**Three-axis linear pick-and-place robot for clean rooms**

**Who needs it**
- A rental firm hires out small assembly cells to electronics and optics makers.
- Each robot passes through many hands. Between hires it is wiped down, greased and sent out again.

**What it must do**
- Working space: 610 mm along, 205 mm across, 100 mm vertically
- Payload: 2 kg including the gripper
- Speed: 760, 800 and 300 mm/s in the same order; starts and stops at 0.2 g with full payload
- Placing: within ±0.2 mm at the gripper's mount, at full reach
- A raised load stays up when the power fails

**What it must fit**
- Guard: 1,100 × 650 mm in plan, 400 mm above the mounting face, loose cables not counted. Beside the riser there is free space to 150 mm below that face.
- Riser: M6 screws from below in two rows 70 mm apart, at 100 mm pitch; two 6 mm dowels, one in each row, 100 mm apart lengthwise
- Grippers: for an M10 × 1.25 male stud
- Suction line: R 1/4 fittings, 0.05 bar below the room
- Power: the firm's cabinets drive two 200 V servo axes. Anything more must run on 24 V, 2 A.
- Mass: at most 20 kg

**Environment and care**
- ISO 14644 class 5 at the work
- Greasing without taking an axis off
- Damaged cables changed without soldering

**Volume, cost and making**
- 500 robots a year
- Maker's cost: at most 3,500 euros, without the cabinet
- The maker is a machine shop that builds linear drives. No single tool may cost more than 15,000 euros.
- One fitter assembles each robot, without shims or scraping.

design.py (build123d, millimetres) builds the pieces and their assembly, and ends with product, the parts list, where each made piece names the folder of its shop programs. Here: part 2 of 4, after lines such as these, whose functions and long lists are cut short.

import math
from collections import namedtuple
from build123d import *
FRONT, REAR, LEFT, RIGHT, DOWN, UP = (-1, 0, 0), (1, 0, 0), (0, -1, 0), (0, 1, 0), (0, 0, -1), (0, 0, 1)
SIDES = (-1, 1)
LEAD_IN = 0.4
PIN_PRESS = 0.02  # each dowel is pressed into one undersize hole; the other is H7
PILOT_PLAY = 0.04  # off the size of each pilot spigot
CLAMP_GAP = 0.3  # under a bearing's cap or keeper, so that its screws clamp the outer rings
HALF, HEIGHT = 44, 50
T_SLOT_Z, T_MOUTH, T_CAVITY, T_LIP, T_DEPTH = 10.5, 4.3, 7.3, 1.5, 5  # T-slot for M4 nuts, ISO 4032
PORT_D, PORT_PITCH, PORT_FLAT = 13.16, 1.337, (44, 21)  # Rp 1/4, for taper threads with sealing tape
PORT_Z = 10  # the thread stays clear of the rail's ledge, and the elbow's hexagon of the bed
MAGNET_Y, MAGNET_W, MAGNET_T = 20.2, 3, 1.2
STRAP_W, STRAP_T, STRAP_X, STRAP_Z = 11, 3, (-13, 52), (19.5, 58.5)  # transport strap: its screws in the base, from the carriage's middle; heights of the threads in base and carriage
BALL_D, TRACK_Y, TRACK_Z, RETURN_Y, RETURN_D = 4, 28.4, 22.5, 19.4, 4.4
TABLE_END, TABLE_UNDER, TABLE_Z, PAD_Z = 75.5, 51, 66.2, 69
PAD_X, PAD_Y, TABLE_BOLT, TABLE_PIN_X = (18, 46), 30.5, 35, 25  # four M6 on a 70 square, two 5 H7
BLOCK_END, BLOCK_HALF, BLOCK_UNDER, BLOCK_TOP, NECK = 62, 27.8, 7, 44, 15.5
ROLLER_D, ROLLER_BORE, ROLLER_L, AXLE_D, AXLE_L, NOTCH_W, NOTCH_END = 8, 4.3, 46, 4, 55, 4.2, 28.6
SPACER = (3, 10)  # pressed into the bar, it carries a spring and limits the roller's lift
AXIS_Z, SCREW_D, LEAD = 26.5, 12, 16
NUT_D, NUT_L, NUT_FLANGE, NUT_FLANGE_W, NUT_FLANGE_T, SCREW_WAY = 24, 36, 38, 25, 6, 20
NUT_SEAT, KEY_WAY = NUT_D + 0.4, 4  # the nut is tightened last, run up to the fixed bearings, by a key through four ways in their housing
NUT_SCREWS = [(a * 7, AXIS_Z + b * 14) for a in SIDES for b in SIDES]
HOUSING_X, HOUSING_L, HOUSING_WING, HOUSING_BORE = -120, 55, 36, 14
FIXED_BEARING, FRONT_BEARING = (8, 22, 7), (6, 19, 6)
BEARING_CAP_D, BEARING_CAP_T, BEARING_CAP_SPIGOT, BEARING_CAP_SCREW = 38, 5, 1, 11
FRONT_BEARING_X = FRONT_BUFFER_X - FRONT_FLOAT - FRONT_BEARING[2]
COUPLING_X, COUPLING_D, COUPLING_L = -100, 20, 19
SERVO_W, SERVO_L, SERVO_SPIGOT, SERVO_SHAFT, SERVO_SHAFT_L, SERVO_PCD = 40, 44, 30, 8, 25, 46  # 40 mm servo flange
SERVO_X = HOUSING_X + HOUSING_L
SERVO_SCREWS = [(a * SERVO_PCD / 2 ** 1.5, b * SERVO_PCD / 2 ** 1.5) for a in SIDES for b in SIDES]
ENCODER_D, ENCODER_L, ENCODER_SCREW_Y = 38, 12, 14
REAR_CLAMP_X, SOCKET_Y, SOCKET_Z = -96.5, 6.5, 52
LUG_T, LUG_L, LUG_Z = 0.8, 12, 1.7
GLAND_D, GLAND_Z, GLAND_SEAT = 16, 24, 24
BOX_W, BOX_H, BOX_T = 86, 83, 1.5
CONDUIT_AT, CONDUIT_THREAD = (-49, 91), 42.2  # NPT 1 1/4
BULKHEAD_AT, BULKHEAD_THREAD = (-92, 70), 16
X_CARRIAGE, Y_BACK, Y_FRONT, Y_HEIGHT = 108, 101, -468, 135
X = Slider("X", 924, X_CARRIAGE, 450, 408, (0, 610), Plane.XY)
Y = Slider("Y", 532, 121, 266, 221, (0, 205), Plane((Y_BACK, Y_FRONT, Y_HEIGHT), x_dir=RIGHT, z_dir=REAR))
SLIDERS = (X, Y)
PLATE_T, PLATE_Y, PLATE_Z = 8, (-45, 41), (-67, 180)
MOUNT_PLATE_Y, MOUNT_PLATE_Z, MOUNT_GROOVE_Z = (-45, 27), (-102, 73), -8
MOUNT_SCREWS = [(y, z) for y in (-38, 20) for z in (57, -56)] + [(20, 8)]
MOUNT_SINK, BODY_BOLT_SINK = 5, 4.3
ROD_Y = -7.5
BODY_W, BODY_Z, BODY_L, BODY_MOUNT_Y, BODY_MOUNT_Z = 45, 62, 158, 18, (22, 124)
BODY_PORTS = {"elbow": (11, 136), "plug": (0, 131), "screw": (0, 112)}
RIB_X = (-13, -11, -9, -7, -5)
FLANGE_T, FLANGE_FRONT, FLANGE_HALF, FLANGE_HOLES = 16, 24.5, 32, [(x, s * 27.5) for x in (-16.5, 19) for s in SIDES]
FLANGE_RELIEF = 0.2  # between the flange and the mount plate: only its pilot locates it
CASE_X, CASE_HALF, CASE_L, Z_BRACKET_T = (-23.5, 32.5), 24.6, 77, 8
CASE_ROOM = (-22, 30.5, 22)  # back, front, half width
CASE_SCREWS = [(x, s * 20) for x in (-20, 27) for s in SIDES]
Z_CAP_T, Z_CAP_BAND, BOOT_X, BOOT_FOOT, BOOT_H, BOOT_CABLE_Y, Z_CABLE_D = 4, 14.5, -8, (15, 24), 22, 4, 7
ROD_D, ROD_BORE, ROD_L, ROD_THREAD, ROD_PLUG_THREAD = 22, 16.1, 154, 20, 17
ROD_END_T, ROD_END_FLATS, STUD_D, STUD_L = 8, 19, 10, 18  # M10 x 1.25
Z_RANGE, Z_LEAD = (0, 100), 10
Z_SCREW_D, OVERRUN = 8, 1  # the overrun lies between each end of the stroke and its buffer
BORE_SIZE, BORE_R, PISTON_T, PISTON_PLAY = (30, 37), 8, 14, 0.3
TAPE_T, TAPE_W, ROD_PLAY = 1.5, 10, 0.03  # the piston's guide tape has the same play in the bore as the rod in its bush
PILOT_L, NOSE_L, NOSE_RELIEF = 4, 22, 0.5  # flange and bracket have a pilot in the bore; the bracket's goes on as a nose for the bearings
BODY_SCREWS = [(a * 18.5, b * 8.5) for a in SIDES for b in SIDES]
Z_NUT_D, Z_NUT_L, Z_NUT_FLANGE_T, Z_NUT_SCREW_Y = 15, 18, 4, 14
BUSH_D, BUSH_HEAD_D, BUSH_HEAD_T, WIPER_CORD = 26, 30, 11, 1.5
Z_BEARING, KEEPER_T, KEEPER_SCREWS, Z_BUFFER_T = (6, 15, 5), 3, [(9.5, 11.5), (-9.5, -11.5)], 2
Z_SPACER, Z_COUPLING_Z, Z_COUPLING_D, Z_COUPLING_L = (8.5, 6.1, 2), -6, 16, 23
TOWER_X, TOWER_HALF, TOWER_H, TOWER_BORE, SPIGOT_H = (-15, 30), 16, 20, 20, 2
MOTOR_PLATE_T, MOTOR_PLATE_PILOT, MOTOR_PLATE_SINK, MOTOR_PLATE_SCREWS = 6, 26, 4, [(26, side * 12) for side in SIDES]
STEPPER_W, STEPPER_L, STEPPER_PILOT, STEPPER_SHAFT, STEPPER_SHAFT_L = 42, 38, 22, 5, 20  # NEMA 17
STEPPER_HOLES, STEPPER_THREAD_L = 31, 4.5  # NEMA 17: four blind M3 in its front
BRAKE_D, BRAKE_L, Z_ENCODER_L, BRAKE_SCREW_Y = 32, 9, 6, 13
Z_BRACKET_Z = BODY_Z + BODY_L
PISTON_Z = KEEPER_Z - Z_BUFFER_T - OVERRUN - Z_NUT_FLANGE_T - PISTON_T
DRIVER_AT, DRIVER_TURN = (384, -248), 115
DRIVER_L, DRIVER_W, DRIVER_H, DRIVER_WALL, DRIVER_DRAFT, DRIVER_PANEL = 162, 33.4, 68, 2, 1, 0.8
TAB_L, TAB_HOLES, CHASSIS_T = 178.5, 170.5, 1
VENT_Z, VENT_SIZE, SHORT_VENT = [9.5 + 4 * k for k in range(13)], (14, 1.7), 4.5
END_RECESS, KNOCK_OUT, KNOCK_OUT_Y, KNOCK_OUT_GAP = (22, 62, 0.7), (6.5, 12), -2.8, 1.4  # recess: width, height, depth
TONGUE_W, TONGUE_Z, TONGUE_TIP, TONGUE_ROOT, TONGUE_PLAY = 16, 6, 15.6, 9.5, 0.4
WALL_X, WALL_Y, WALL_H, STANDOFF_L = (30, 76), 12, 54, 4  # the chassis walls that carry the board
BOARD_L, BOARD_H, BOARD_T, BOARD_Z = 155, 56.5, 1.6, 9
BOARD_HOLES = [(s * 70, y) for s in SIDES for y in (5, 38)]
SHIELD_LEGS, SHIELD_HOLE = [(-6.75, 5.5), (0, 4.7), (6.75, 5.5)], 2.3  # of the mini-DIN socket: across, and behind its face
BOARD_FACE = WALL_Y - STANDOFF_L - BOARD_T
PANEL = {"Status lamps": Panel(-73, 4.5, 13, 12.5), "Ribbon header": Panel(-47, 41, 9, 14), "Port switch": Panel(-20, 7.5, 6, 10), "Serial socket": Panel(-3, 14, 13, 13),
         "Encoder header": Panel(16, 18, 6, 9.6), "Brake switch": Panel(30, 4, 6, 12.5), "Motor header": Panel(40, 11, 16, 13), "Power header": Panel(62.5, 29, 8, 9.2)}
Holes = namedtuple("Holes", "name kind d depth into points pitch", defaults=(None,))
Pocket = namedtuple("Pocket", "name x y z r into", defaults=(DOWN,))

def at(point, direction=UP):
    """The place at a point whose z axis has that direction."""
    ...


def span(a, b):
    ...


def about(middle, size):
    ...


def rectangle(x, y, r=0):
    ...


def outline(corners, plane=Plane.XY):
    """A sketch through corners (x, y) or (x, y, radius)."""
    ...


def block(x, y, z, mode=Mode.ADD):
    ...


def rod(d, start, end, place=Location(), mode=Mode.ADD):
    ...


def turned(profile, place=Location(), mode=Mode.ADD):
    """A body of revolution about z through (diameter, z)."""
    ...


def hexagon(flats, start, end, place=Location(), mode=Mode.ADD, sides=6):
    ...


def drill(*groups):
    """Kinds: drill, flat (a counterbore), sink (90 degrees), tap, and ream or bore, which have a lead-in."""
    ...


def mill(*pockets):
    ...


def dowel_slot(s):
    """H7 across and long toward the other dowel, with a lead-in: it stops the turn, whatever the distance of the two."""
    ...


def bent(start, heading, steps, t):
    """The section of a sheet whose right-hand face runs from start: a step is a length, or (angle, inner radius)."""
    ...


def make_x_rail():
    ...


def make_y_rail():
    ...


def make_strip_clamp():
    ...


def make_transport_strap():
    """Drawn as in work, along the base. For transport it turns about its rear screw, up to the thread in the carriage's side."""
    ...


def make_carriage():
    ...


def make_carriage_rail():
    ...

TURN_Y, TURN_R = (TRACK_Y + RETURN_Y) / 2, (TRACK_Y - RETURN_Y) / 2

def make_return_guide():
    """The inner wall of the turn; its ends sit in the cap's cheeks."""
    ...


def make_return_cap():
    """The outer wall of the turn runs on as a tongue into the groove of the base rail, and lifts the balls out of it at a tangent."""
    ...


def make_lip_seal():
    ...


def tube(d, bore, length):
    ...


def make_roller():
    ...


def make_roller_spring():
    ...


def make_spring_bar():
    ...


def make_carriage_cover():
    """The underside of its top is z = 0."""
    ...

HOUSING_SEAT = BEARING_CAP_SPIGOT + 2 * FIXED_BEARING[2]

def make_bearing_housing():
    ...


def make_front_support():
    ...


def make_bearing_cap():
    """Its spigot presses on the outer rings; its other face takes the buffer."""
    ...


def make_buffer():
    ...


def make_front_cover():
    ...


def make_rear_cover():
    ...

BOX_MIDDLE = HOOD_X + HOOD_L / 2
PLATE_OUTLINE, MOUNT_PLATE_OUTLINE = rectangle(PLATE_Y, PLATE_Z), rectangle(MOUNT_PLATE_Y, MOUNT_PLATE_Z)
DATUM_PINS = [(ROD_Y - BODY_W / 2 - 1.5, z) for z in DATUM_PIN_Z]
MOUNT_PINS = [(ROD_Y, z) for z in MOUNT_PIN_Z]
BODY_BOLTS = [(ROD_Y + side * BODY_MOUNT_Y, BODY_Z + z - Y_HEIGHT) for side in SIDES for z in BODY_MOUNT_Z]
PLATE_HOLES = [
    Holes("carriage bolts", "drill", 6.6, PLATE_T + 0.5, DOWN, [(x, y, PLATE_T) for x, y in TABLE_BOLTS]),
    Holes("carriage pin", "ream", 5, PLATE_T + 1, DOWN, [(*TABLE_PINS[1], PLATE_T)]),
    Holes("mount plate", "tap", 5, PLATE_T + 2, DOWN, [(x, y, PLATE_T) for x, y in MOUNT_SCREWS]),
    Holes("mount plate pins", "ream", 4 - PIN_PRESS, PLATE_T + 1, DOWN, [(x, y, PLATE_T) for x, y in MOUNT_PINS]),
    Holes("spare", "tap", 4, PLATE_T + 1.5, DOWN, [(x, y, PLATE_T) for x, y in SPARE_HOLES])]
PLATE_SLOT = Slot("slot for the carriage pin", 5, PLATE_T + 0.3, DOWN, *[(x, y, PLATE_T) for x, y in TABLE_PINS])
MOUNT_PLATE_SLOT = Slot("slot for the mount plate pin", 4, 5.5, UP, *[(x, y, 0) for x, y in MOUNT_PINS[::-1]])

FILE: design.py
MOUNT_GROOVE = Pocket("groove", (MOUNT_PLATE_Y[0] - 4, MOUNT_PLATE_Y[1] + 4), about(MOUNT_GROOVE_Z, 3.2), (PLATE_T - 1.5, PLATE_T), 0)
MOUNT_PLATE_HOLES = [
    Holes("screws", "drill", 5.5, PLATE_T + 0.5, DOWN, [(x, y, PLATE_T) for x, y in MOUNT_SCREWS]),
    Holes("screws", "flat", 9.5, MOUNT_SINK, DOWN, [(x, y, PLATE_T) for x, y in MOUNT_SCREWS]),
    Holes("datum pins", "ream", 3 - PIN_PRESS, PLATE_T + 1, DOWN, [(x, y, PLATE_T) for x, y in DATUM_PINS]),
    Holes("mount plate pin", "ream", 4, 5.5, UP, [(*MOUNT_PINS[0], 0)]),
    Holes("lower bolt head", "drill", 11, PLATE_T + 0.5, DOWN, [(-TABLE_BOLT, -TABLE_BOLT, PLATE_T)]),
    Holes("upper bolt head", "flat", 11, 6.5, UP, [(-TABLE_BOLT, TABLE_BOLT, 0)]),
    Holes("actuator", "drill", 4.5, PLATE_T + 0.5, UP, [(x, y, 0) for x, y in BODY_BOLTS]),
    Holes("actuator", "flat", 8, BODY_BOLT_SINK, UP, [(x, y, 0) for x, y in BODY_BOLTS])]


def make_z_plate():
    with BuildPart() as plate:
        extrude(outline(PLATE_OUTLINE), PLATE_T)
        drill(*PLATE_HOLES)
        dowel_slot(PLATE_SLOT)
    return plate.part


def make_mount_plate():
    with BuildPart() as plate:
        extrude(outline(MOUNT_PLATE_OUTLINE), PLATE_T)
        mill(MOUNT_GROOVE)
        drill(*MOUNT_PLATE_HOLES)
        dowel_slot(MOUNT_PLATE_SLOT)
    return plate.part


# ---------------------------------------------------------------- Z actuator
def crowned(x, half, ribs=False):
    """The family outline of body and motor case: the sides are crowned, with a band of fine ribs."""
    grooves = [p for rib in RIB_X for p in ((rib - 0.5, half), (rib, half - 0.3), (rib + 0.5, half))] if ribs else []
    side = [(x[0], half - 1, 1), (RIB_X[0] - 1.5, half), *grooves, (RIB_X[-1] + 1.5, half), (x[1], half - 1.2, 1)]
    return [(a, -b, *r) for a, b, *r in side] + side[::-1]


def bore_outline(more=0):
    return rectangle(about(0, BORE_SIZE[0] + 2 * more), about(0, BORE_SIZE[1] + 2 * more), BORE_R + more)


PILOT_OUTLINE, NOSE_OUTLINE = bore_outline(-PILOT_PLAY / 2), bore_outline(-NOSE_RELIEF)
BODY_OUTLINE = crowned(about(0, BODY_W), BODY_W / 2, ribs=True)
BODY_HOLES = [
    *[Holes("end", "tap", 3, 11, into, [(x, y, z) for x, y in BODY_SCREWS]) for z, into in ((0, UP), (BODY_L, DOWN))],
    Holes("mounting", "tap", 4, 7.4, REAR, [(-BODY_W / 2, side * BODY_MOUNT_Y, z) for side in SIDES for z in BODY_MOUNT_Z]),
    Holes("breather", "tap", 5, 11, FRONT, [(BODY_W / 2, *BODY_PORTS["elbow"])]),
    Holes("grease plug", "tap", 8, 10, FRONT, [(BODY_W / 2, *BODY_PORTS["plug"])], 1),
    Holes("vent screw", "tap", 4, 9, FRONT, [(BODY_W / 2, *BODY_PORTS["screw"])]),
    Holes("side mark", "drill", 2.5, 1.5, RIGHT, [(1, -BODY_W / 2, 90)])]


def make_z_body():
    with BuildPart() as body:
        extrude(outline(BODY_OUTLINE), BODY_L)
        extrude(outline(bore_outline()), BODY_L, mode=Mode.SUBTRACT)
        chamfer([edge for end in body.faces().filter_by(Axis.Z) for edge in end.inner_wires()[0].edges()], LEAD_IN)
        drill(*BODY_HOLES)
    return body.part


FLANGE_OUTLINE = rectangle((FLANGE_RELIEF - BODY_W / 2, FLANGE_FRONT), about(0, 2 * FLANGE_HALF))
Z_FLANGE_HOLES = [
    Holes("bush seat", "bore", BUSH_D, FLANGE_T + PILOT_L + 0.5, UP, [(0, 0, 0)]),
    Holes("body screws", "drill", 3.4, FLANGE_T + 0.5, UP, [(x, y, 0) for x, y in BODY_SCREWS]),
    Holes("body screws", "flat", 6, 3.5, UP, [(x, y, 0) for x, y in BODY_SCREWS]),
    Holes("flange", "tap", 4, FLANGE_T + 1.5, UP, [(x, y, 0) for x, y in FLANGE_HOLES])]


def make_z_flange():
    with BuildPart() as flange:
        extrude(outline(FLANGE_OUTLINE), FLANGE_T)
        extrude(outline(PILOT_OUTLINE), FLANGE_T + PILOT_L)
        drill(*Z_FLANGE_HOLES)
    return flange.part


BUSH_L, BUSH_PRESS, WIPER_Z = FLANGE_T + PILOT_L, 0.06, 3 - BUSH_HEAD_T
WIPER_GROOVE_D, WIPER_GROOVE_Z = ROD_D + 2 * WIPER_CORD - 0.4, about(WIPER_Z, 2)


def make_rod_bush():
    """A sizing mandrel is pushed through it after it is pressed in."""
    d = BUSH_D + BUSH_PRESS
    with BuildPart() as bush:
        turned([(ROD_D, -BUSH_HEAD_T), (BUSH_HEAD_D - 1, -BUSH_HEAD_T), (BUSH_HEAD_D, 0.5 - BUSH_HEAD_T), (BUSH_HEAD_D, 0), (d, 0),
                (d, BUSH_L - 0.5), (d - 1, BUSH_L), (ROD_D, BUSH_L)])
        rod(WIPER_GROOVE_D, *WIPER_GROOVE_Z, mode=Mode.SUBTRACT)
    return bush.part


ROD_GROUND, ROD_NECK, RELIEF_W, ROD_PLUG_L = ROD_D - ROD_PLAY, PISTON_T - 0.5, 2, 9


def make_rod():
    """A ground tube; z = 0 is the shoulder under the piston. Five turns of its fine threads are as strong as its wall under them."""
    relief, foot = ROD_THREAD - 1.4, PISTON_T - ROD_L
    with BuildPart() as tube_:
        turned([(ROD_BORE, ROD_NECK), (ROD_THREAD - 1.4, ROD_NECK), (ROD_THREAD, ROD_NECK - 0.7), (ROD_THREAD, RELIEF_W), (relief, RELIEF_W), (relief, 0),
                (ROD_GROUND, 0), (ROD_GROUND, foot), (ROD_PLUG_THREAD, foot), (ROD_PLUG_THREAD, foot + ROD_PLUG_L + 2), (ROD_BORE, foot + ROD_PLUG_L + 2)])
    return tube_.part


ROD_END_FLAT_CUTS = [Pocket("spanner flat", span(side * ROD_END_FLATS / 2, side * (ROD_END_FLATS / 2 + 12)), about(0, 30), (-ROD_END_T, -2), 0, UP) for side in SIDES]


def make_rod_end():
    """z = 0 bears on the end of the rod."""
    plug, stud, tip = ROD_PLUG_THREAD, STUD_D, -ROD_END_T - STUD_L
    with BuildPart() as end:
        turned([(0, ROD_PLUG_L), (plug - 1.4, ROD_PLUG_L), (plug, ROD_PLUG_L - 0.7), (plug, RELIEF_W), (plug - 1.4, RELIEF_W), (plug - 1.4, 0),
                (ROD_GROUND, 0), (ROD_GROUND, -ROD_END_T), (stud - 1.8, -ROD_END_T), (stud - 1.8, -ROD_END_T - RELIEF_W), (stud, -ROD_END_T - RELIEF_W),
                (stud, tip + 0.9), (stud - 1.8, tip), (0, tip)])
        mill(*ROD_END_FLAT_CUTS)
    return end.part


PISTON_OUTLINE, TAPE_OUTLINE, TAPE_SEAT = bore_outline(-PISTON_PLAY), bore_outline(-ROD_PLAY / 2), bore_outline(-ROD_PLAY / 2 - TAPE_T)
TAPE_Z = (PISTON_T - TAPE_W) / 2
PISTON_HOLES = [Holes("rod", "tap", ROD_THREAD, PISTON_T + 2, DOWN, [(0, 0, PISTON_T)], 1),
                Holes("ball nut", "tap", 3, 8, DOWN, [(0, side * Z_NUT_SCREW_Y, PISTON_T) for side in SIDES]),
                Holes("air ways", "drill", 3, PISTON_T + 0.5, DOWN, [(a * 9, b * 12.5, PISTON_T) for a in SIDES for b in SIDES])]


def make_piston():
    """The rod's second bearing. Only its tape touches the oblong bore, which keeps the rod from turning."""
    with BuildPart() as piston:
        extrude(outline(TAPE_SEAT), PISTON_T)
        for z in (0, PISTON_T - TAPE_Z):
            extrude(outline(PISTON_OUTLINE, Plane.XY.offset(z)), TAPE_Z)
        drill(*PISTON_HOLES)
    return piston.part


CASE_OUTLINE = crowned(CASE_X, CASE_HALF)
CASE_INSIDE = rectangle(CASE_ROOM[:2], about(0, 2 * CASE_ROOM[2]), 1.5)


def case_fill(play):
    """The room in the case, with the corners left free for its screws."""
    back, front, half = CASE_ROOM[0] + play, CASE_ROOM[1] - play, CASE_ROOM[2] - play
    side = [(back, half - 6.3), (back + 6.3, half), (front - 8, half), (front, half - 8)]
    return [(x, -y) for x, y in side] + side[::-1]


SPIGOT_OUTLINE, MOTOR_PLATE_OUTLINE = case_fill(0.2), case_fill(0.5)
SPIGOT_Z, NOSE_Z = Z_BRACKET_T + SPIGOT_H, CLAMP_GAP - NOSE_L
TOWER_OUTLINE = rectangle(TOWER_X, about(0, 2 * TOWER_HALF), 4)
STEPPER_SCREWS = [(a * STEPPER_HOLES / 2, b * STEPPER_HOLES / 2) for a in SIDES for b in SIDES]
Z_SET_SCREWS = (Z_COUPLING_Z + 3, Z_COUPLING_Z + Z_COUPLING_L - 3)
Z_SHOULDER_Z = 2 * Z_BEARING[2] - NOSE_L
Z_BRACKET_HOLES = [
    Holes("bearing seat", "bore", Z_BEARING[1], Z_SHOULDER_Z - NOSE_Z, UP, [(0, 0, NOSE_Z)]),
    Holes("shoulder", "drill", 13, Z_SHOULDER_Z - NOSE_Z + 2, UP, [(0, 0, NOSE_Z)]),
    Holes("keeper", "tap", 3, 6, UP, [(x, y, NOSE_Z) for x, y in KEEPER_SCREWS]),
    Holes("case screws", "tap", 3, Z_BRACKET_T + 1, UP, [(x, y, 0) for x, y in CASE_SCREWS]),
    Holes("seat of the motor plate", "bore", MOTOR_PLATE_PILOT, SPIGOT_H + 0.5, DOWN, [(0, 0, TOWER_H)]),
    Holes("room for the coupling and the nut's socket", "flat", TOWER_BORE, TOWER_H - Z_SHOULDER_Z - Z_SPACER[2] + 0.5, DOWN, [(0, 0, TOWER_H)]),
    Holes("body screws", "flat", 6, TOWER_H - SPIGOT_Z, DOWN, [(x, y, TOWER_H) for x, y in BODY_SCREWS if x > 0]),
    Holes("body screws", "drill", 3.4, SPIGOT_Z + 0.5, DOWN, [(x, y, SPIGOT_Z) for x, y in BODY_SCREWS]),
    Holes("motor plate", "tap", 4, 9.5, DOWN, [(x, y, TOWER_H) for x, y in MOTOR_PLATE_SCREWS]),
    *[Holes("key way", "drill", KEY_WAY, x - TOWER_BORE / 2 + 1, FRONT, [(x, 0, z)]) for x, z in zip((BORE_SIZE[0] / 2, TOWER_X[1]), Z_SET_SCREWS)]]


def make_z_bracket():
    """Closes the body, holds the screw's bearings in its nose and carries the motor on its tower."""
    with BuildPart() as bracket:
        for corners, height in ((NOSE_OUTLINE, NOSE_Z), (PILOT_OUTLINE, -PILOT_L), (CASE_OUTLINE, Z_BRACKET_T), (SPIGOT_OUTLINE, SPIGOT_Z), (TOWER_OUTLINE, TOWER_H)):
            extrude(outline(corners), height)
        drill(*Z_BRACKET_HOLES)
    return bracket.part


MOTOR_PLATE_HOLES = [
    Holes("motor pilot", "bore", STEPPER_PILOT, MOTOR_PLATE_T + SPIGOT_H + 0.5, UP, [(0, 0, -SPIGOT_H)]),
    Holes("motor", "flat", 6, MOTOR_PLATE_SINK, UP, [(x, y, 0) for x, y in STEPPER_SCREWS]),
    Holes("motor", "drill", 3.4, MOTOR_PLATE_T + 0.5, UP, [(x, y, 0) for x, y in STEPPER_SCREWS]),
    Holes("tower", "drill", 4.5, MOTOR_PLATE_T + 0.5, UP, [(x, y, 0) for x, y in MOTOR_PLATE_SCREWS])]


def make_motor_plate():
    """It is screwed to the motor from below, and then to the tower from above, beside the motor."""
    with BuildPart() as plate:
        extrude(outline(MOTOR_PLATE_OUTLINE), MOTOR_PLATE_T)
        rod(MOTOR_PLATE_PILOT - PILOT_PLAY, -SPIGOT_H, 0)
        drill(*MOTOR_PLATE_HOLES)
    return plate.part


KEEPER_BORE, UPPER_BUFFER, LOWER_BUFFER = 12.5, (21, 13), (29, 23)
LOWER_BUFFER_T = PISTON_Z - Z_RANGE[1] - OVERRUN - BODY_Z - PILOT_L


def make_bearing_keeper():
    with BuildPart() as keeper:
        extrude(outline(NOSE_OUTLINE), KEEPER_T)
        rod(KEEPER_BORE, 0, KEEPER_T, mode=Mode.SUBTRACT)
        drill(Holes("screws", "drill", 3.4, KEEPER_T, UP, [(x, y, 0) for x, y in KEEPER_SCREWS]))
    return keeper.part


def make_upper_buffer():
    return tube(*UPPER_BUFFER, Z_BUFFER_T)


def make_lower_buffer():
    return tube(*LOWER_BUFFER, LOWER_BUFFER_T)


CASE_RIBBED = crowned(CASE_X, CASE_HALF, ribs=True)


def make_motor_case():
    with BuildPart() as case:
        extrude(outline(CASE_RIBBED), CASE_L)
        extrude(outline(CASE_INSIDE), CASE_L, mode=Mode.SUBTRACT)
    return case.part


Z_CAP_TOP, Z_CAP_SEAT, BOOT_RIM = Z_CAP_T + 1.5, Z_CAP_T - 2.5, 2
Z_CAP_STEPS = [Pocket("side step", (CASE_X[0] - 8, CASE_X[1] + 8), span(side * Z_CAP_BAND, side * (CASE_HALF + 8)), (Z_CAP_T, Z_CAP_TOP), 0) for side in SIDES]
Z_CAP_CORNERS = [Pocket("corner notch", (CASE_X[0] - 4, CASE_SCREWS[0][0] + 3.3), span(side * 16.7, side * (CASE_HALF + 4)), (Z_CAP_SEAT, Z_CAP_T), 3.2) for side in SIDES]
Z_CAP_ROOM = Pocket("lead room", (CASE_ROOM[0] + 2.5, CASE_ROOM[1] - 2.5), about(0, 29), (-1.5, Z_CAP_TOP - 2.5), 4.2, UP)
Z_CAP_WINDOW = Pocket("boot window", about(BOOT_X, BOOT_FOOT[0] - 2), about(0, BOOT_FOOT[1] - 2), (Z_CAP_TOP - 3, Z_CAP_TOP), 5)
Z_CAP_HOLES = [Holes("screws", "drill", 3.4, Z_CAP_T + 0.5, UP, [(x, y, 0) for x, y in CASE_SCREWS]),
               Holes("screws", "flat", 6, Z_CAP_T - Z_CAP_SEAT, DOWN, [(x, y, Z_CAP_T) for x, y in CASE_SCREWS[2:]])]


def make_z_cap():
    with BuildPart() as cap:
        extrude(outline(CASE_OUTLINE), Z_CAP_TOP)
        extrude(outline(SPIGOT_OUTLINE), -1.5)
        mill(*Z_CAP_STEPS, *Z_CAP_CORNERS, Z_CAP_ROOM, Z_CAP_WINDOW)
        drill(*Z_CAP_HOLES)
    return cap.part


BOOT_RIBS, GRIP = 6, 0.9  # GRIP: a hole in rubber as a share of the cable that it seals and holds


def make_boot():
    """A ribbed strain relief, bonded to the jackets of two cables: with their plugs they are changed as one. Its neck sits in the cap's window, whose top is z = 0."""
    step = BOOT_H / BOOT_RIBS
    with BuildPart() as boot:
        layers = [(0.2, -2.5 - BOOT_RIM, -2.5), (-1, -2.5, 0)]
        for k in range(BOOT_RIBS):
            layers += [(-0.35 * k, k * step, (k + 0.7) * step), (-0.35 * k - 1, (k + 0.7) * step, (k + 1) * step)]
        for more, start, end in layers:
            size = [v + 2 * more for v in BOOT_FOOT]
            extrude(outline(rectangle(about(0, size[0]), about(0, size[1]), min(6 + more, size[0] / 2 - 0.3)), Plane.XY.offset(start)), end - start)
        for side in SIDES:
            rod(GRIP * Z_CABLE_D, -2.5 - BOOT_RIM, BOOT_H, Pos(0, side * BOOT_CABLE_Y), Mode.SUBTRACT)
    return boot.part


# ---------------------------------------------------------------- driver
def driver_body(wall=0):
    insets = [(z, 2 * (wall + z * math.tan(math.radians(DRIVER_DRAFT)))) for z in (0, DRIVER_H - wall)]
    with BuildPart() as body:
        loft([outline(rectangle(about(0, DRIVER_L - less), about(0, DRIVER_W - less), 0.6 if wall else 1.5), Plane.XY.offset(z)) for z, less in insets], ruled=True)
    return body.part


def driver_openings():
    """A recess with vents in each end, a knock-out in the end by the lamps, and a catch window in each side."""
    width, height, depth = END_RECESS
    lean, half = height * math.tan(math.radians(DRIVER_DRAFT)), VENT_SIZE[0] / 2
    with BuildPart() as openings:
        for side in SIDES:
            inside, floor, outside = [side * (DRIVER_L / 2 + x) for x in (-4, -depth, 2)]
            extrude(outline([(floor, 0), (outside, 0), (outside, height), (floor - side * lean, height)], Plane.XZ), width / 2, both=True)
            for z in VENT_Z:
                short = side < 0 and z in VENT_Z[4:-4]
                block((inside, outside), (half - SHORT_VENT if short else -half, half), about(z, VENT_SIZE[1]))
            block(about(0, TONGUE_W + 2), (side * (DRIVER_W / 2 - 3), side * (DRIVER_W / 2 + 3)), (TONGUE_Z - TONGUE_PLAY, TONGUE_Z + CHASSIS_T + 1.5))
        with BuildSketch(Plane.YZ.offset(-DRIVER_L / 2)):
            with Locations((KNOCK_OUT_Y, VENT_Z[len(VENT_Z) // 2])):
                for less, mode in ((0, Mode.ADD), (2 * KNOCK_OUT_GAP, Mode.SUBTRACT)):
                    SlotOverall(KNOCK_OUT[1] - less, KNOCK_OUT[0] - less, 90, mode=mode)
                Rectangle(2 * KNOCK_OUT[0], KNOCK_OUT_GAP, mode=Mode.SUBTRACT)
        extrude(amount=4)
    return openings.part


def driver_ramps():
    """Inside the rim, under each window: they lead the wall over its tongue."""
    inside = DRIVER_W / 2 - DRIVER_WALL - 0.5
    with BuildPart() as ramps:
        for side in SIDES:
            extrude(outline([(side * inside, 0), (side * (TONGUE_TIP + 0.5), 0), (side * inside, TONGUE_Z - 1)], Plane.YZ), TONGUE_W / 2 + 1, both=True)
    return ramps.part


def make_driver_case():
    with BuildPart() as case:
        add(driver_body())
        extrude(outline(rectangle(about(0, DRIVER_L - 8), about(0, DRIVER_W + 2 * DRIVER_PANEL))), DRIVER_H - 4, taper=DRIVER_DRAFT)
        add([driver_body(DRIVER_WALL), driver_ramps()], mode=Mode.SUBTRACT)
        for end in SIDES:  # notches for the chassis' tabs
            block((end * (DRIVER_L / 2 - 3), end * DRIVER_L), about(0, CHASSIS_W + 0.4), (0, CHASSIS_T), Mode.SUBTRACT)
        for x, length, height, _ in PANEL.values():
            block(about(x, length + 1), (BOARD_FACE + 0.3, BOARD_FACE - height - 0.3), (DRIVER_H - 3, DRIVER_H), Mode.SUBTRACT)
        add(driver_openings(), mode=Mode.SUBTRACT)
    return case.part


CHASSIS_W = 2 * (WALL_Y + CHASSIS_T) + 1
CHASSIS_RELIEF, STANDOFF_HOLE = 1.5, 4.2
TONGUE_STEPS = [(90, CHASSIS_T), TONGUE_Z - 3 * CHASSIS_T, (-90, CHASSIS_T), TONGUE_TIP - TONGUE_ROOT - CHASSIS_T]
WALL_STEPS = [(90, CHASSIS_T), WALL_H - 2 * CHASSIS_T]

TONGUE_FOLD, WALL_FOLD = TONGUE_ROOT - 2 * CHASSIS_T, WALL_Y - CHASSIS_T


def make_driver_chassis():
    """The back plate with its two tabs, two walls for the board, and two tongues that the case snaps over."""
    with BuildPart() as chassis:
        extrude(outline(rectangle(about(0, TAB_L), about(0, CHASSIS_W), 2)), CHASSIS_T)
        for side in SIDES:
            wall = span(side * WALL_X[0], side * WALL_X[1])
            block((wall[0] - CHASSIS_RELIEF, wall[1] + CHASSIS_RELIEF), (WALL_FOLD, CHASSIS_W), (0, CHASSIS_T), Mode.SUBTRACT)
            extrude(Plane.YZ.offset(wall[0]) * bent((WALL_FOLD, 0), 0, WALL_STEPS, CHASSIS_T), wall[1] - wall[0], dir=REAR)
            block(about(0, TONGUE_W + 2 * CHASSIS_RELIEF), (side * TONGUE_FOLD, side * CHASSIS_W), (0, CHASSIS_T), Mode.SUBTRACT)
            extrude(Rot(0, 0, 90 - 90 * side) * Plane.YZ.location * bent((TONGUE_FOLD, 0), 0, TONGUE_STEPS, CHASSIS_T), TONGUE_W / 2, both=True)
        drill(Holes("tabs", "drill", 5, CHASSIS_T, UP, [(side * TAB_HOLES / 2, 0, 0) for side in SIDES]),
              Holes("standoffs", "drill", STANDOFF_HOLE, CHASSIS_T, RIGHT, [(x, WALL_Y, BOARD_Z + y) for x, y in BOARD_HOLES]))
    return chassis.part


def make_driver_board():
    with BuildPart() as board:
        block(about(0, BOARD_L), (0, BOARD_H), (0, BOARD_T))
        drill(Holes("screws", "drill", 3.2, BOARD_T, UP, [(x, y, 0) for x, y in BOARD_HOLES]),
              Holes("shield", "drill", SHIELD_HOLE, BOARD_T, UP, [(PANEL["Serial socket"].x + x, DRIVER_H - BOARD_Z - y, 0) for x, y in SHIELD_LEGS]))
    return board.part


# ---------------------------------------------------------------- standard parts
def screw(standard, d, length):
    head, high, key = {"ISO4762": {2.5: (4.5, 2.5, 2), 3: (5.5, 3, 2.5), 4: (7, 4, 3), 5: (8.5, 5, 4), 6: (10, 6, 5)},
                       "ISO7380": {3: (5.7, 1.65, 2), 4: (7.6, 2.2, 2.5)}, "ISO7045": {3: (5.6, 2.4, 0), 4: (8, 3.1, 0)},
                       "ISO10642": {3: (6.7, 0, 2)}, "ISO4026": {3: (3, 0, 1.5), 4: (4, 0, 2)}, "truss": {4: (11, 2.4, 0)}}[standard][d]
    crown = {"ISO4762": [(d, 0), (head, 0), (head, 0.9 * high), (0.9 * head, high)], "ISO10642": [(d, (d - head) / 2), (head, 0)], "ISO4026": [(d, 0)]}.get(
        standard, [(d, 0), (head, 0), (head, 0.2 * high), (0.88 * head, 0.55 * high), (0.68 * head, 0.85 * high), (0.48 * head, high)])
    with BuildPart() as part:
        turned([(0, -length), (0.78 * d, -length), (d, 0.11 * d - length), *crown, (0, high)])
        if key:
            hexagon(key, high - 0.42 * d, high, mode=Mode.SUBTRACT)
        else:
            for turn in (0, 90):
                with Locations(Pos(0, 0, high) * Rot(0, 0, turn)):
                    Box(0.5 * head, 0.9, 1.2 * high, mode=Mode.SUBTRACT)
    return part.part


def dowel(d, length):
    with BuildPart() as part:
        turned([(0, 0), (0.8 * d, 0), (d, 0.1 * d), (d, length - 0.1 * d), (0.8 * d, length), (0, length)])
    return part.part


def nut(d, flats, high):
    with BuildPart() as part:
        hexagon(flats, 0, high)
        turned([(d, 0), (flats - 0.2, 0), (1.2 * flats, high / 4), (1.2 * flats, 3 * high / 4), (flats - 0.2, high), (d, high)], mode=Mode.INTERSECT)
    return part.part


def bearing_rings(bore, outside, width):
    """The outer ring is drawn with the balls and shields, which lie 0.3 under its faces."""
    split, land = bore + 0.32 * (outside - bore), outside - 0.3 * (outside - bore)
    with BuildPart() as outer:
        turned([(outside, 0), (outside, width), (land, width), (land, width - 0.3), (split + 0.1, width - 0.3), (split + 0.1, 0.3), (land, 0.3), (land, 0)])
    return tube(split, bore, width), outer.part


def make_guide_tape():
    """Cut to length and laid round the piston; its scarf joint is not drawn."""
    with BuildPart() as tape:
        extrude(outline(TAPE_OUTLINE), TAPE_W)
        extrude(outline(TAPE_SEAT), TAPE_W, mode=Mode.SUBTRACT)
    return tape.part


def make_wiper():
    with BuildPart() as ring:
        Torus((ROD_D + WIPER_CORD) / 2, WIPER_CORD / 2)
    return ring.part


# ---------------------------------------------------------------- bought units
FIXED_X = HOUSING_X + BEARING_CAP_SPIGOT
LOCK_NUT_X, JOURNAL_D, SHAFT_FLAT = HOUSING_X + HOUSING_SEAT, 6, 0.5
COUPLING_MIDDLE = COUPLING_X + COUPLING_L / 2


def ball_screw(s):
    """Rolled 12 x 16 with machined ends, along x."""
    tip, shoulder, glued, rear = FRONT_BEARING_X - 1, FRONT_BEARING_X + FRONT_BEARING[2], JOURNAL_D - 0.02, s.length
    with BuildPart() as shaft:
        turned([(0, tip), (JOURNAL_D - 1, tip), (glued, tip + 0.5), (glued, shoulder), (9, shoulder), (9, shoulder + 4), (SCREW_D, shoulder + 5),
                (SCREW_D, rear + FIXED_X), (8, rear + FIXED_X), (8, rear + COUPLING_X - 0.4), (7.2, rear + COUPLING_X), (JOURNAL_D, rear + COUPLING_X),
                (JOURNAL_D, rear + COUPLING_MIDDLE - 0.8), (JOURNAL_D - 0.6, rear + COUPLING_MIDDLE - 0.5), (0, rear + COUPLING_MIDDLE - 0.5)], at((0, 0, 0), REAR))
        block((rear + COUPLING_X + 1, rear + COUPLING_MIDDLE), about(0, JOURNAL_D), (JOURNAL_D / 2 - SHAFT_FLAT, JOURNAL_D), Mode.SUBTRACT)
    return shaft.part


def make_ball_nut():
    """Along x; its flange bears on x = 0."""
    with BuildPart() as part:
        turned([(SCREW_D + 0.1, -NUT_L), (NUT_D - 1, -NUT_L), (NUT_D - 0.04, 0.5 - NUT_L), (NUT_D - 0.04, 0), (NUT_FLANGE, 0), (NUT_FLANGE, NUT_FLANGE_T),
                (SCREW_D + 0.1, NUT_FLANGE_T)], at((0, 0, 0), REAR))
        block(about(0, 3 * NUT_L), about(0, NUT_FLANGE_W), about(0, 2 * NUT_FLANGE), Mode.INTERSECT)
        drill(Holes("screws", "drill", 3.4, NUT_FLANGE_T, REAR, [(0, y, z - AXIS_Z) for y, z in NUT_SCREWS]))
    return part.part


def make_ball_chain():
    """One circuit of balls in their retainer, an open strip that is fed in at the raceway. They are picked by size to take up the play."""
    count, neck = 29, 0.8
    pitch, r = 2 * BLOCK_END / count, BALL_D / 2
    with BuildSketch() as beads:
        Rectangle(2 * BLOCK_END, neck, align=(Align.CENTER, Align.MIN))
        with GridLocations(pitch, 1, count, 1):
            Circle(r)
        split(bisect_by=Plane.ZX)
    row = Solid.revolve(beads.sketch.face(), 360, Axis.X)
    turn = Solid.revolve(Face(Wire.make_circle(neck, Plane.YZ.shift_origin((0, -TURN_R, 0)))), 180, Axis.Z)
    with BuildPart() as chain:
        add([Pos(0, side * TURN_R) * row for side in SIDES])
        for angle in (0, 180):
            with Locations(Rot(0, 0, angle) * Pos(BLOCK_END, 0)):
                add(turn)
                with PolarLocations(TURN_R, 3, -60, 180):
                    Sphere(r)
    return chain.part


def coupling(d, length, bores, screws):
    """A slit beam coupling along z with a set screw at each end, on +x."""
    with BuildPart() as part:
        turned([(bores[0], 0), (d - 0.8, 0), (d, 0.4), (d, length - 0.4), (d - 0.8, length), (bores[1], length), (bores[1], length / 2), (bores[0], length / 2)])
        for side in SIDES:
            block(about(0, d), (-side * d / 4, side * d), about(length / 2 + side * 0.7, 0.4), Mode.SUBTRACT)
        drill(Holes("set screws", "drill", 3, d / 2, FRONT, [(d / 2, 0, z) for z in screws]))
    return part.part


SET_SCREWS = (4.5, COUPLING_L - 4.5)
# On its unit: where it begins, the middle of its mouth, which opens along the shaft, and the size of its plug. No plug fits a socket beside its own.
Socket = namedtuple("Socket", "root x y z size")
SOCKETS = {"Lead plug": Socket(17, SOCKET_Z - AXIS_Z, -SOCKET_Y, 26, (6, 9)), "Encoder lead plug": Socket(14, SOCKET_Z - AXIS_Z, SOCKET_Y, 8, (4, 11)),
           "Stepper plug": Socket(20, 26, 0, 36, (4, 12)), "Brake plug": Socket(11, 19.5, 7, 6.5, (5, 6)), "Z encoder plug": Socket(11, 19.5, -6, 5.5, (3, 13))}
PLUG_L, PLUG_GRIP = 4, 0.04


def lead_socket(plug):
    root, x, y, z, (high, wide) = SOCKETS[plug]
    block((root, x + high / 2 + 1), about(y, wide + 2), (z - PLUG_L - 1.5, z))
    block(about(x, high), about(y, wide), (z - PLUG_L, z), Mode.SUBTRACT)


def lead_plug(name):
    """z = 0 is the mouth of its socket."""
    high, wide = SOCKETS[name].size
    with BuildPart() as plug:
        block(about(0, high + PLUG_GRIP), about(0, wide + PLUG_GRIP), (-PLUG_L, 0))
        block(about(0, high + 1), about(0, wide + 1), (0, PLUG_L))
    return plug.part


def make_servo_stator():
    """Along z from its flange; +x is up."""
    with BuildPart() as motor:
        extrude(outline(rectangle(about(0, SERVO_W), about(0, SERVO_W), 3)), SERVO_L)
        rod(SERVO_SPIGOT - 0.02, -2.5, 0)
        for x, y in SERVO_SCREWS:
            block((x * 0.76, x * 1.4), (y * 0.76, y * 1.4), (5, SERVO_L), Mode.SUBTRACT)
        lead_socket("Lead plug")
        turned([(0, -3), (SERVO_SHAFT + 0.06, -3), (SERVO_SHAFT + 0.06, 7), (20.4, 7), (20.4, SERVO_L - 7), (6.06, SERVO_L - 7), (6.06, SERVO_L), (0, SERVO_L)], mode=Mode.SUBTRACT)
        drill(Holes("flange", "drill", 4.5, 5, UP, [(x, y, 0) for x, y in SERVO_SCREWS]),
              Holes("encoder", "drill", 3, 6.5, DOWN, [(0, side * ENCODER_SCREW_Y, SERVO_L) for side in SIDES]))
    return motor.part


def make_servo_rotor():
    tip = -SERVO_SHAFT_L
    with BuildPart() as rotor:
        turned([(0, tip), (SERVO_SHAFT - 0.8, tip), (SERVO_SHAFT, tip + 0.4), (SERVO_SHAFT, 7.05), (20, 7.05), (20, SERVO_L - 7.05), (6, SERVO_L - 7.05),
                (6, SERVO_L + 10), (0, SERVO_L + 10)])
        block((SERVO_SHAFT / 2 - SHAFT_FLAT, SERVO_SHAFT), about(0, SERVO_SHAFT), (tip, -4), Mode.SUBTRACT)
        block((3 - SHAFT_FLAT, 6), about(0, 6), (SERVO_L + 0.3, SERVO_L + 10), Mode.SUBTRACT)
    return rotor.part


def shaft_unit(d, length, screw_y, screw_d, shaft, disc, plug):
    """An encoder or a brake: its housing, and the disc that turns inside it, on a hub with a flat."""
    room = [(shaft + 4.2, 0), (shaft + 4.2, length / 3), (disc + 0.4, length / 3), (disc + 0.4, length / 3 + 1.6), (shaft + 4.2, length / 3 + 1.6), (shaft + 4.2, length)]
    with BuildPart() as housing:
        turned([*room, (d - 1, length), (d, length - 0.5), (d, 0)])
        drill(Holes("screws", "drill", screw_d + 0.4, length, UP, [(0, side * screw_y, 0) for side in SIDES]))
        lead_socket(plug)
    with BuildPart() as hub:
        turned([(shaft + 0.04, 0.5), (shaft + 4, 0.5), (shaft + 4, length / 3 + 0.1), (disc, length / 3 + 0.1), (disc, length / 3 + 1.5), (shaft + 4, length / 3 + 1.5),
                (shaft + 4, 0.62 * length + 1), (shaft + 0.04, 0.62 * length + 1)])
        block((shaft / 2 - SHAFT_FLAT + 0.02, shaft / 2 + 0.5), about(0, 0.7 * shaft), (0.5, 0.62 * length + 1))
    return housing.part, hub.part


def make_earth_lug():
    with BuildPart() as lug:
        rod(6.6, 0, LUG_T)
        block((0, 6), about(0, 2.6), (0, LUG_T))
        rod(3, 5, LUG_L, at((0, 0, LUG_Z), REAR))
        rod(3.2, 0, LUG_T, mode=Mode.SUBTRACT)
    return lug.part


TOOL_NUT_D, TOOL_NUT_H = 28, 14


def make_tool_nut():
    """Round, with a locking slit and four slots for a hook spanner."""
    d, h = TOOL_NUT_D, TOOL_NUT_H
    with BuildPart() as part:
        turned([(STUD_D, 0), (d - 1, 0), (d, 0.5), (d, h / 2 - 0.7), (d - 6, h / 2 - 0.7), (d - 6, h / 2 + 0.7), (d, h / 2 + 0.7), (d, h - 2), (d - 6, h), (STUD_D, h)])
        with PolarLocations(d / 2, 4, 45):
            Box(4, 4, h, mode=Mode.SUBTRACT)
    return part.part


def make_z_ball_screw():
    """Rolled; z from the top of the body."""
    # The thread runs on past the stroke, so the nut keeps its balls however far the lower buffer gives
    foot, top = PISTON_Z + PISTON_T - Z_NUT_L - Z_RANGE[1] - OVERRUN - LOWER_BUFFER_T - Z_BRACKET_Z, Z_COUPLING_Z + Z_COUPLING_L / 2 - 0.5
    with BuildPart() as shaft:
        turned([(0, foot), (Z_SCREW_D - 1, foot), (Z_SCREW_D, foot + 0.5), (Z_SCREW_D, -NOSE_L), (6, -NOSE_L), (6, Z_COUPLING_Z - 0.4), (5.2, Z_COUPLING_Z),
                (5, Z_COUPLING_Z), (5, top - 0.3), (4.4, top), (0, top)])
        block((2.5 - SHAFT_FLAT, 5), about(0, 5), (Z_COUPLING_Z + 0.5, top), Mode.SUBTRACT)
    return shaft.part


def make_z_ball_nut():
    with BuildPart() as part:
        with BuildSketch():
            Circle(10.5)
            with Locations((0, Z_NUT_SCREW_Y), (0, -Z_NUT_SCREW_Y)):
                Circle(4.2)
            Polygon((9.4, 4.7), (3.8, Z_NUT_SCREW_Y + 1.8), (-3.8, Z_NUT_SCREW_Y + 1.8), (-9.4, 4.7), (-9.4, -4.7), (-3.8, -Z_NUT_SCREW_Y - 1.8),
                    (3.8, -Z_NUT_SCREW_Y - 1.8), (9.4, -4.7), align=None)
        extrude(amount=Z_NUT_FLANGE_T)
        rod(Z_NUT_D, -Z_NUT_L, 0)
        rod(Z_SCREW_D + 0.1, -Z_NUT_L, Z_NUT_FLANGE_T, mode=Mode.SUBTRACT)
        points = [(0, side * Z_NUT_SCREW_Y, Z_NUT_FLANGE_T) for side in SIDES]
        drill(Holes("screws", "drill", 3.4, Z_NUT_FLANGE_T, DOWN, points), Holes("screws", "sink", 6.7, 1.7, DOWN, points))
    return part.part


def make_stepper_stator():
    with BuildPart() as motor:
        block(about(0, STEPPER_W), about(0, STEPPER_W), (0, STEPPER_L))
        rod(52, 0, STEPPER_L, mode=Mode.INTERSECT)
        rod(STEPPER_PILOT - 0.03, -2, 0)
        bore = STEPPER_SHAFT + 0.06
        turned([(0, -2), (bore, -2), (bore, 6), (20.4, 6), (20.4, STEPPER_L - 6), (bore, STEPPER_L - 6), (bore, STEPPER_L), (0, STEPPER_L)], mode=Mode.SUBTRACT)
        lead_socket("Stepper plug")
        drill(Holes("screws", "drill", 3, STEPPER_THREAD_L, UP, [(x, y, 0) for x, y in STEPPER_SCREWS]),
              Holes("brake", "drill", 2.5, 6.5, DOWN, [(0, side * BRAKE_SCREW_Y, STEPPER_L) for side in SIDES]))
    return motor.part


def make_stepper_rotor():
    tip, top, d = -STEPPER_SHAFT_L, STEPPER_L + BRAKE_L + Z_ENCODER_L - 1, STEPPER_SHAFT
    with BuildPart() as rotor:
        turned([(0, tip), (d - 0.6, tip), (d, tip + 0.3), (d, 6.05), (20, 6.05), (20, STEPPER_L - 6.05), (d, STEPPER_L - 6.05), (d, top), (0, top)])
        for flat in ((tip, -3), (STEPPER_L + 0.3, top)):
            block((d / 2 - SHAFT_FLAT, d), about(0, d), flat, Mode.SUBTRACT)
    return rotor.part


def elbow(thread, thread_l, flats, rise, reach, hose):
    """A push-in elbow: its thread points to -z, its mouth to +x."""
    mouth, body = at((0, 0, rise), REAR), 1.35 * hose
    with BuildPart() as part:
        rod(thread, -thread_l, 0)
        hexagon(flats, 0, 0.2 * rise)
        turned([(0, 0.2 * rise), (flats - 0.5, 0.2 * rise), (flats - 0.5, 0.62 * rise), (body - 0.4, 0.66 * rise), (body - 0.4, rise), (0, rise)])
        with Locations((0, 0, rise)):
            Sphere(body / 2)
        turned([(0, 0), (body - 0.4, 0), (body - 0.4, 0.33 * reach), (1.7 * hose, 0.37 * reach), (1.7 * hose, reach - 2.5), (1.3 * hose, reach - 2.5), (1.3 * hose, reach - 1.5),
                (1.65 * hose, reach - 1.5), (1.65 * hose, reach), (0, reach)], mouth)
        rod(0.6 * hose, -thread_l, rise + 0.32 * hose, mode=Mode.SUBTRACT)
        turned([(0, 0), (0.5 * hose, 0), (0.5 * hose, 0.45 * reach), (hose, 0.45 * reach), (hose, reach), (0, reach)], mouth, Mode.SUBTRACT)
    return part.part


def pipe_plug(d, length, key):
    with BuildPart() as plug:
        turned([(0, -length), (d - 1.4, -length), (d, 0.7 - length), (d, -0.5), (d - 1, 0), (0, 0)])
        hexagon(key, -0.55 * length, 0, mode=Mode.SUBTRACT)
    return plug.part


def make_grease_nipple():
    with BuildPart() as nipple:
        turned([(0, -4), (4, -4), (4, 2), (3, 4), (4.6, 5), (4.6, 6), (3, 7.5), (0, 7.5)])
        hexagon(6, 0, 2.5)
        rod(1.5, -4, 7.5, mode=Mode.SUBTRACT)
    return nipple.part


CABLE_D, HOSE_D, LINK_D = 8, 8, 10


def make_gland():
    """With a ribbed strain relief; its thread points to -z."""
    ribs = [p for k in range(4) for p in ((17 - 1.5 * k, 13 + 5.5 * k), (16 - 1.5 * k, 16.5 + 5.5 * k), (12 - 0.7 * k, 16.5 + 5.5 * k), (12 - 0.7 * k, 18.5 + 5.5 * k))]
    with BuildPart() as gland:
        turned([(0, -8), (GLAND_D, -8), (GLAND_D, 13), *ribs, (0, ribs[-1][1])])
        for start, end in ((0, 3.5), (5, 12)):
            hexagon(19, start, end)
        rod(CABLE_D, -8, 40, mode=Mode.SUBTRACT)
    return gland.part


def make_blanking_plug():
    with BuildPart() as plug:
        turned([(0, -8), (GLAND_D, -8), (GLAND_D, 0), (20, 0), (20, 1.5), (16, 3), (0, 3)])
    return plug.part


CONDUIT_H, CONDUIT_BORE = 52, 34


def make_conduit_fitting():
    with BuildPart() as fitting:
        turned([(0, -12), (CONDUIT_THREAD, -12), (CONDUIT_THREAD, 0), (46, 0), (46, 15), (48, 17), (48, 34), (50, 35), (50, 37), (48, 37), (48, 45), (50, 45),
                (50, CONDUIT_H - 0.6), (48.8, CONDUIT_H), (43, CONDUIT_H), (43, 18), (0, 18)])
        hexagon(48, 0, 12, sides=8)
        rod(CONDUIT_BORE, -12, 18, mode=Mode.SUBTRACT)
    return fitting.part


INSERT_HOLES = {"hose": (-3, 6.5), "cable": (3, -6.5)}


def make_conduit_insert():
    """Grips cable and hose; a pull on them draws its flange against the end of the fitting."""
    with BuildPart() as insert:
        turned([(0, -15), (40, -15), (40, -12), (CONDUIT_BORE + 0.6, -12), (CONDUIT_BORE + 0.6, 8), (CONDUIT_BORE - 1, 10), (0, 10)])
        drill(Holes("cables", "drill", GRIP * CABLE_D, 25, DOWN, [(x, y, 10) for x, y in INSERT_HOLES.values()]))
    return insert.part


def make_conduit_clip():
    with BuildPart() as clip:
        add(tube(51, 48, 7.6))
        block((0, 30), about(0, 40), (0, 8), Mode.SUBTRACT)
    return clip.part


BULKHEAD_H = 12


def make_bulkhead():
    """Female Rp 1/4 above the wall, a push-in socket below."""
    with BuildPart() as union:
        add(nut(PORT_D, 21, BULKHEAD_H))
        turned([(HOSE_D, -18), (BULKHEAD_THREAD, -18), (BULKHEAD_THREAD, 0.5), (6, 0.5), (6, -6), (HOSE_D, -6)])
    return union.part


POST_L = BOX_H - BOX_T


def make_box_post():
    with BuildPart() as post:
        hexagon(10, 0, POST_L, Rot(0, 0, 30))
        rod(4, -9, 0)
        rod(4, POST_L - 10, POST_L, mode=Mode.SUBTRACT)
    return post.part


def magnet(s):
    with BuildPart() as strip:
        block((0, s.length), about(0, MAGNET_W), (-MAGNET_T, 0))
    return strip.part


def panel_part(name):
    """Lies on the board, its mouth at y = 0 and its body toward -y."""
    _, length, height, depth = PANEL[name]
    with BuildPart() as part:
        block(about(0, length), (-depth, 0), (0, height))
        if name.endswith("header"):
            block(about(0, length - 2), (-6, 0), (1, height - 1), Mode.SUBTRACT)
        elif name.endswith("switch"):
            rod(2, 0, 3, at((0, 0, height / 2), RIGHT))
        elif name.endswith("socket"):
            turned([(7.5, -7), (9.6, -7), (9.6, 0), (7.5, 0)], at((0, 0, height / 2), RIGHT), Mode.SUBTRACT)
        else:
            for z in (2.4, height / 2, height - 2.4):
                turned([(0, 0), (3, 0), (3, 0.8), (1.6, 1.6), (0, 1.8)], at((0, 0, z), RIGHT))
    return part.part


PLUG_H = 9


def panel_plug(name):
    _, length, height, _ = PANEL[name]
    with BuildPart() as plug:
        block(about(0, length - 2 + PLUG_GRIP), (-6, 0), about(height / 2, height - 2 + PLUG_GRIP))
        block(about(0, length - 0.6), (0, PLUG_H), (0.5, height - 0.5))
    return plug.part


CABLE_PLUG, COUPLER_D, COUPLER_L = (26, 24, 12), 12, 30
POLE_PAIRS, POLE_PITCH, POLE_W = 7, 3, 2.2  # the cable plug's poles: three phases and a blank, then earth and screen, then the encoder's eight


def make_cable_plug():
    """Lies on z = 0; its cable enters at x = 0."""
    length, width, height = CABLE_PLUG
    with BuildPart() as plug:
        block((0, length), about(0, width), (0, height))
        block((length - 14, length - 2), about(0, 5), (height, height + 2))
        with Locations((length, 0, height / 2)):
            with Locations(*[(0, POLE_PITCH * (k - (POLE_PAIRS - 1) / 2), side * 2.5) for k in range(POLE_PAIRS) for side in SIDES]):
                Box(12, POLE_W, POLE_W, mode=Mode.SUBTRACT)
    return plug.part


def make_coupler():
    """A mated pair of round plugs, along z."""
    with BuildPart() as pair:
        turned([(0, 0), (9, 0), (COUPLER_D, 5), (COUPLER_D, 14), (10.5, 15), (COUPLER_D, 16), (COUPLER_D, COUPLER_L - 5), (9, COUPLER_L), (0, COUPLER_L)])
    return pair.part


def make_encoder_coupler():
    """A mated pair of flat plugs, along z."""
    with BuildPart() as pair:
        extrude(outline(rectangle(about(0, 8), about(0, 14), 1.5)), COUPLER_L)
        extrude(outline(rectangle(about(0, 10), about(0, 16), 2), Plane.XY.offset(COUPLER_L / 3)), COUPLER_L / 3)
    return pair.part


# ---------------------------------------------------------------- places
def front(s):
    return s.frame.location


def rear(s):
    return front(s) * Pos(s.length, 0, 0)


def middle(s):
    return front(s) * Pos(s.carriage, 0, 0)


def on_axis(x):
    """On the screw's axis: z along the screw, x up."""
    return Plane((x, 0, AXIS_Z), x_dir=UP, z_dir=REAR).location


def end_face(x, way):
    return Plane((x, 0, 0), x_dir=(0, way[0], 0), z_dir=way).location


def each(frame, *places):
    """Those places on the X slider, then on the Y slider."""
    return [frame(s) * place for s in SLIDERS for place in places]


BRACKET_PLACE = Pos(X_CARRIAGE, 0, PAD_Z)
PLATE_PLACE = middle(Y) * Pos(0, 0, PAD_Z)
MOUNT_PLACE = PLATE_PLACE * Pos(0, 0, PLATE_T)
BOX_PLACE = rear(Y) * Pos(BOX_MIDDLE, 0, HEIGHT)
ROD_AT = (Y_BACK + PAD_Z + 2 * PLATE_T + BODY_W / 2, Y_FRONT + Y.carriage + ROD_Y)
DRIVER_PLACE = Pos(*DRIVER_AT) * Rot(0, 0, DRIVER_TURN)
BOARD_PLACE = DRIVER_PLACE * Plane((0, BOARD_FACE + BOARD_T, BOARD_Z), x_dir=REAR, z_dir=LEFT).location
Z_MOTOR_Z = Z_BRACKET_Z + TOWER_H + MOTOR_PLATE_T
BRAKE_Z = Z_MOTOR_Z + STEPPER_L
Z_ENCODER_Z = BRAKE_Z + BRAKE_L
ROD_FOOT_Z = PISTON_Z + PISTON_T - ROD_L
CONDUIT_PLACE, BULKHEAD_PLACE = [rear(Y) * at((x, BOX_W / 2, z), RIGHT) for x, z in (CONDUIT_AT, BULKHEAD_AT)]
ELBOW = dict(thread=PORT_D, thread_l=11, flats=17, rise=29, reach=25, hose=LINK_D)
ELBOW_GAP, X_ELBOW_RISE = 3, 24  # a taper thread is tight before the hexagon lands
X_ELBOW_PLACE = Plane((X.port, HALF - T_DEPTH + ELBOW_GAP, PORT_Z), x_dir=(-0.5, 0, 0.87), z_dir=RIGHT).location
Y_ELBOW_PLACE = front(Y) * Plane((Y.port, HALF - T_DEPTH + ELBOW_GAP, PORT_Z), x_dir=REAR, z_dir=RIGHT).location
BOX_ELBOW_PLACE = Pos(BULKHEAD_PLACE.position + Vector(0, 0, BULKHEAD_H + ELBOW_GAP)) * Rot(0, 0, 225)


X_PLUG_PLACE, Y_PLUG_PLACE = Pos(1040, 110) * Rot(0, 0, 90), Pos(268, 84) * Rot(0, 0, -80)
COUPLER_PLACES = [at((x, y, 168), (0.1, 0.6, -0.8)) for x, y in ((259, -346), (276, -338))]
HOSE_UNION_PLACE = at((142, 132, 76), FRONT)
STRAP_PLACE = Plane((sum(STRAP_X) / 2, HALF, STRAP_Z[0]), x_dir=REAR, z_dir=RIGHT).location


def z_axis(z, x=0, y=0):
    return Pos(ROD_AT[0] + x, ROD_AT[1] + y, z)


def socket_place(plug):
    """On a slider from its motor end; on Z from the rod's axis at the floor."""
    unit = {"Lead plug": on_axis(SERVO_X), "Encoder lead plug": on_axis(SERVO_X + SERVO_L),
            "Stepper plug": Pos(0, 0, Z_MOTOR_Z), "Brake plug": Pos(0, 0, BRAKE_Z), "Z encoder plug": Pos(0, 0, Z_ENCODER_Z)}[plug]
    return unit * Pos(SOCKETS[plug][1:4])


def panel(name):
    return BOARD_PLACE * Pos(PANEL[name].x, DRIVER_H - BOARD_Z, BOARD_T)


def body_port(name):
    y, z = BODY_PORTS[name]
    return z_axis(BODY_Z + z, BODY_W / 2, y) * Plane((0, 0, 0), x_dir=(0, 0.5, -0.87), z_dir=REAR).location


if __name__ == "__main__":
    x_rail, y_rail, x_magnet, y_magnet = make_x_rail(), make_y_rail(), magnet(X), magnet(Y)
    carriage, carriage_rail, carriage_cover, return_cap = make_carriage(), make_carriage_rail(), make_carriage_cover(), make_return_cap()
    ball_chain, lip_seal, roller, roller_spring, nipple = make_ball_chain(), make_lip_seal(), make_roller(), make_roller_spring(), make_grease_nipple()
    housing, support, bearing_cap, buffer, clamp = make_bearing_housing(), make_front_support(), make_bearing_cap(), make_buffer(), make_strip_clamp()
    front_cover, rear_cover, ball_nut, stator, rotor = make_front_cover(), make_rear_cover(), make_ball_nut(), make_servo_stator(), make_servo_rotor()
    fixed_inner, fixed_outer = bearing_rings(*FIXED_BEARING)
    front_inner, front_outer = bearing_rings(*FRONT_BEARING)
    z_inner, z_outer = bearing_rings(*Z_BEARING)
    encoder, encoder_disc = shaft_unit(ENCODER_D, ENCODER_L, ENCODER_SCREW_Y, 3, 6, 22, "Encoder lead plug")
    brake, brake_disc = shaft_unit(BRAKE_D, BRAKE_L, BRAKE_SCREW_Y, 2.5, STEPPER_SHAFT, 20, "Brake plug")
    z_encoder, z_encoder_disc = shaft_unit(BRAKE_D, Z_ENCODER_L, BRAKE_SCREW_Y, 2.5, STEPPER_SHAFT, 20, "Z encoder plug")
    servo_coupling, post = coupling(COUPLING_D, COUPLING_L, (JOURNAL_D, SERVO_SHAFT), SET_SCREWS), make_box_post()
    cable_plug, plug, return_guide, spring_bar = make_cable_plug(), {name: lead_plug(name) for name in SOCKETS}, make_return_guide(), make_spring_bar()
    port_plug, white_elbow, standoff = pipe_plug(PORT_D, 9, 6), elbow(**ELBOW), tube(STANDOFF_HOLE, 3, STANDOFF_L + CHASSIS_T)
    lock_nut, gland_nut, washer = nut(8, 13, 4), nut(GLAND_D, 20, 4), tube(12, 6.4, 1.6)
    cap = {size: screw("ISO4762", *size) for size in ((2.5, 8), (2.5, 20), (3, 6), (3, 12), (3, 16), (3, 20), (3, 85), (4, 8), (4, 10), (4, 12), (4, 25), (5, 10), (6, 16), (6, 20), (6, 25))}
    button3, button3_short, pan4, pan3, truss4 = screw("ISO7380", 3, 8), screw("ISO7380", 3, 6), screw("ISO7045", 4, 8), screw("ISO7045", 3, 6), screw("truss", 4, 8)
    pan3_long, earth_lug, union, strap = screw("ISO7045", 3, 8), make_earth_lug(), make_bulkhead(), make_transport_strap()
    set3, set4, sunk3, sunk3_short = screw("ISO4026", 3, 5), screw("ISO4026", 4, 3), screw("ISO10642", 3, 10), screw("ISO10642", 3, 8)
    pin = {size: dowel(*size) for size in (SPACER, (3, 18), (4, 12), (4, 16), (AXLE_D, AXLE_L), (5, 12), (6, 14))}
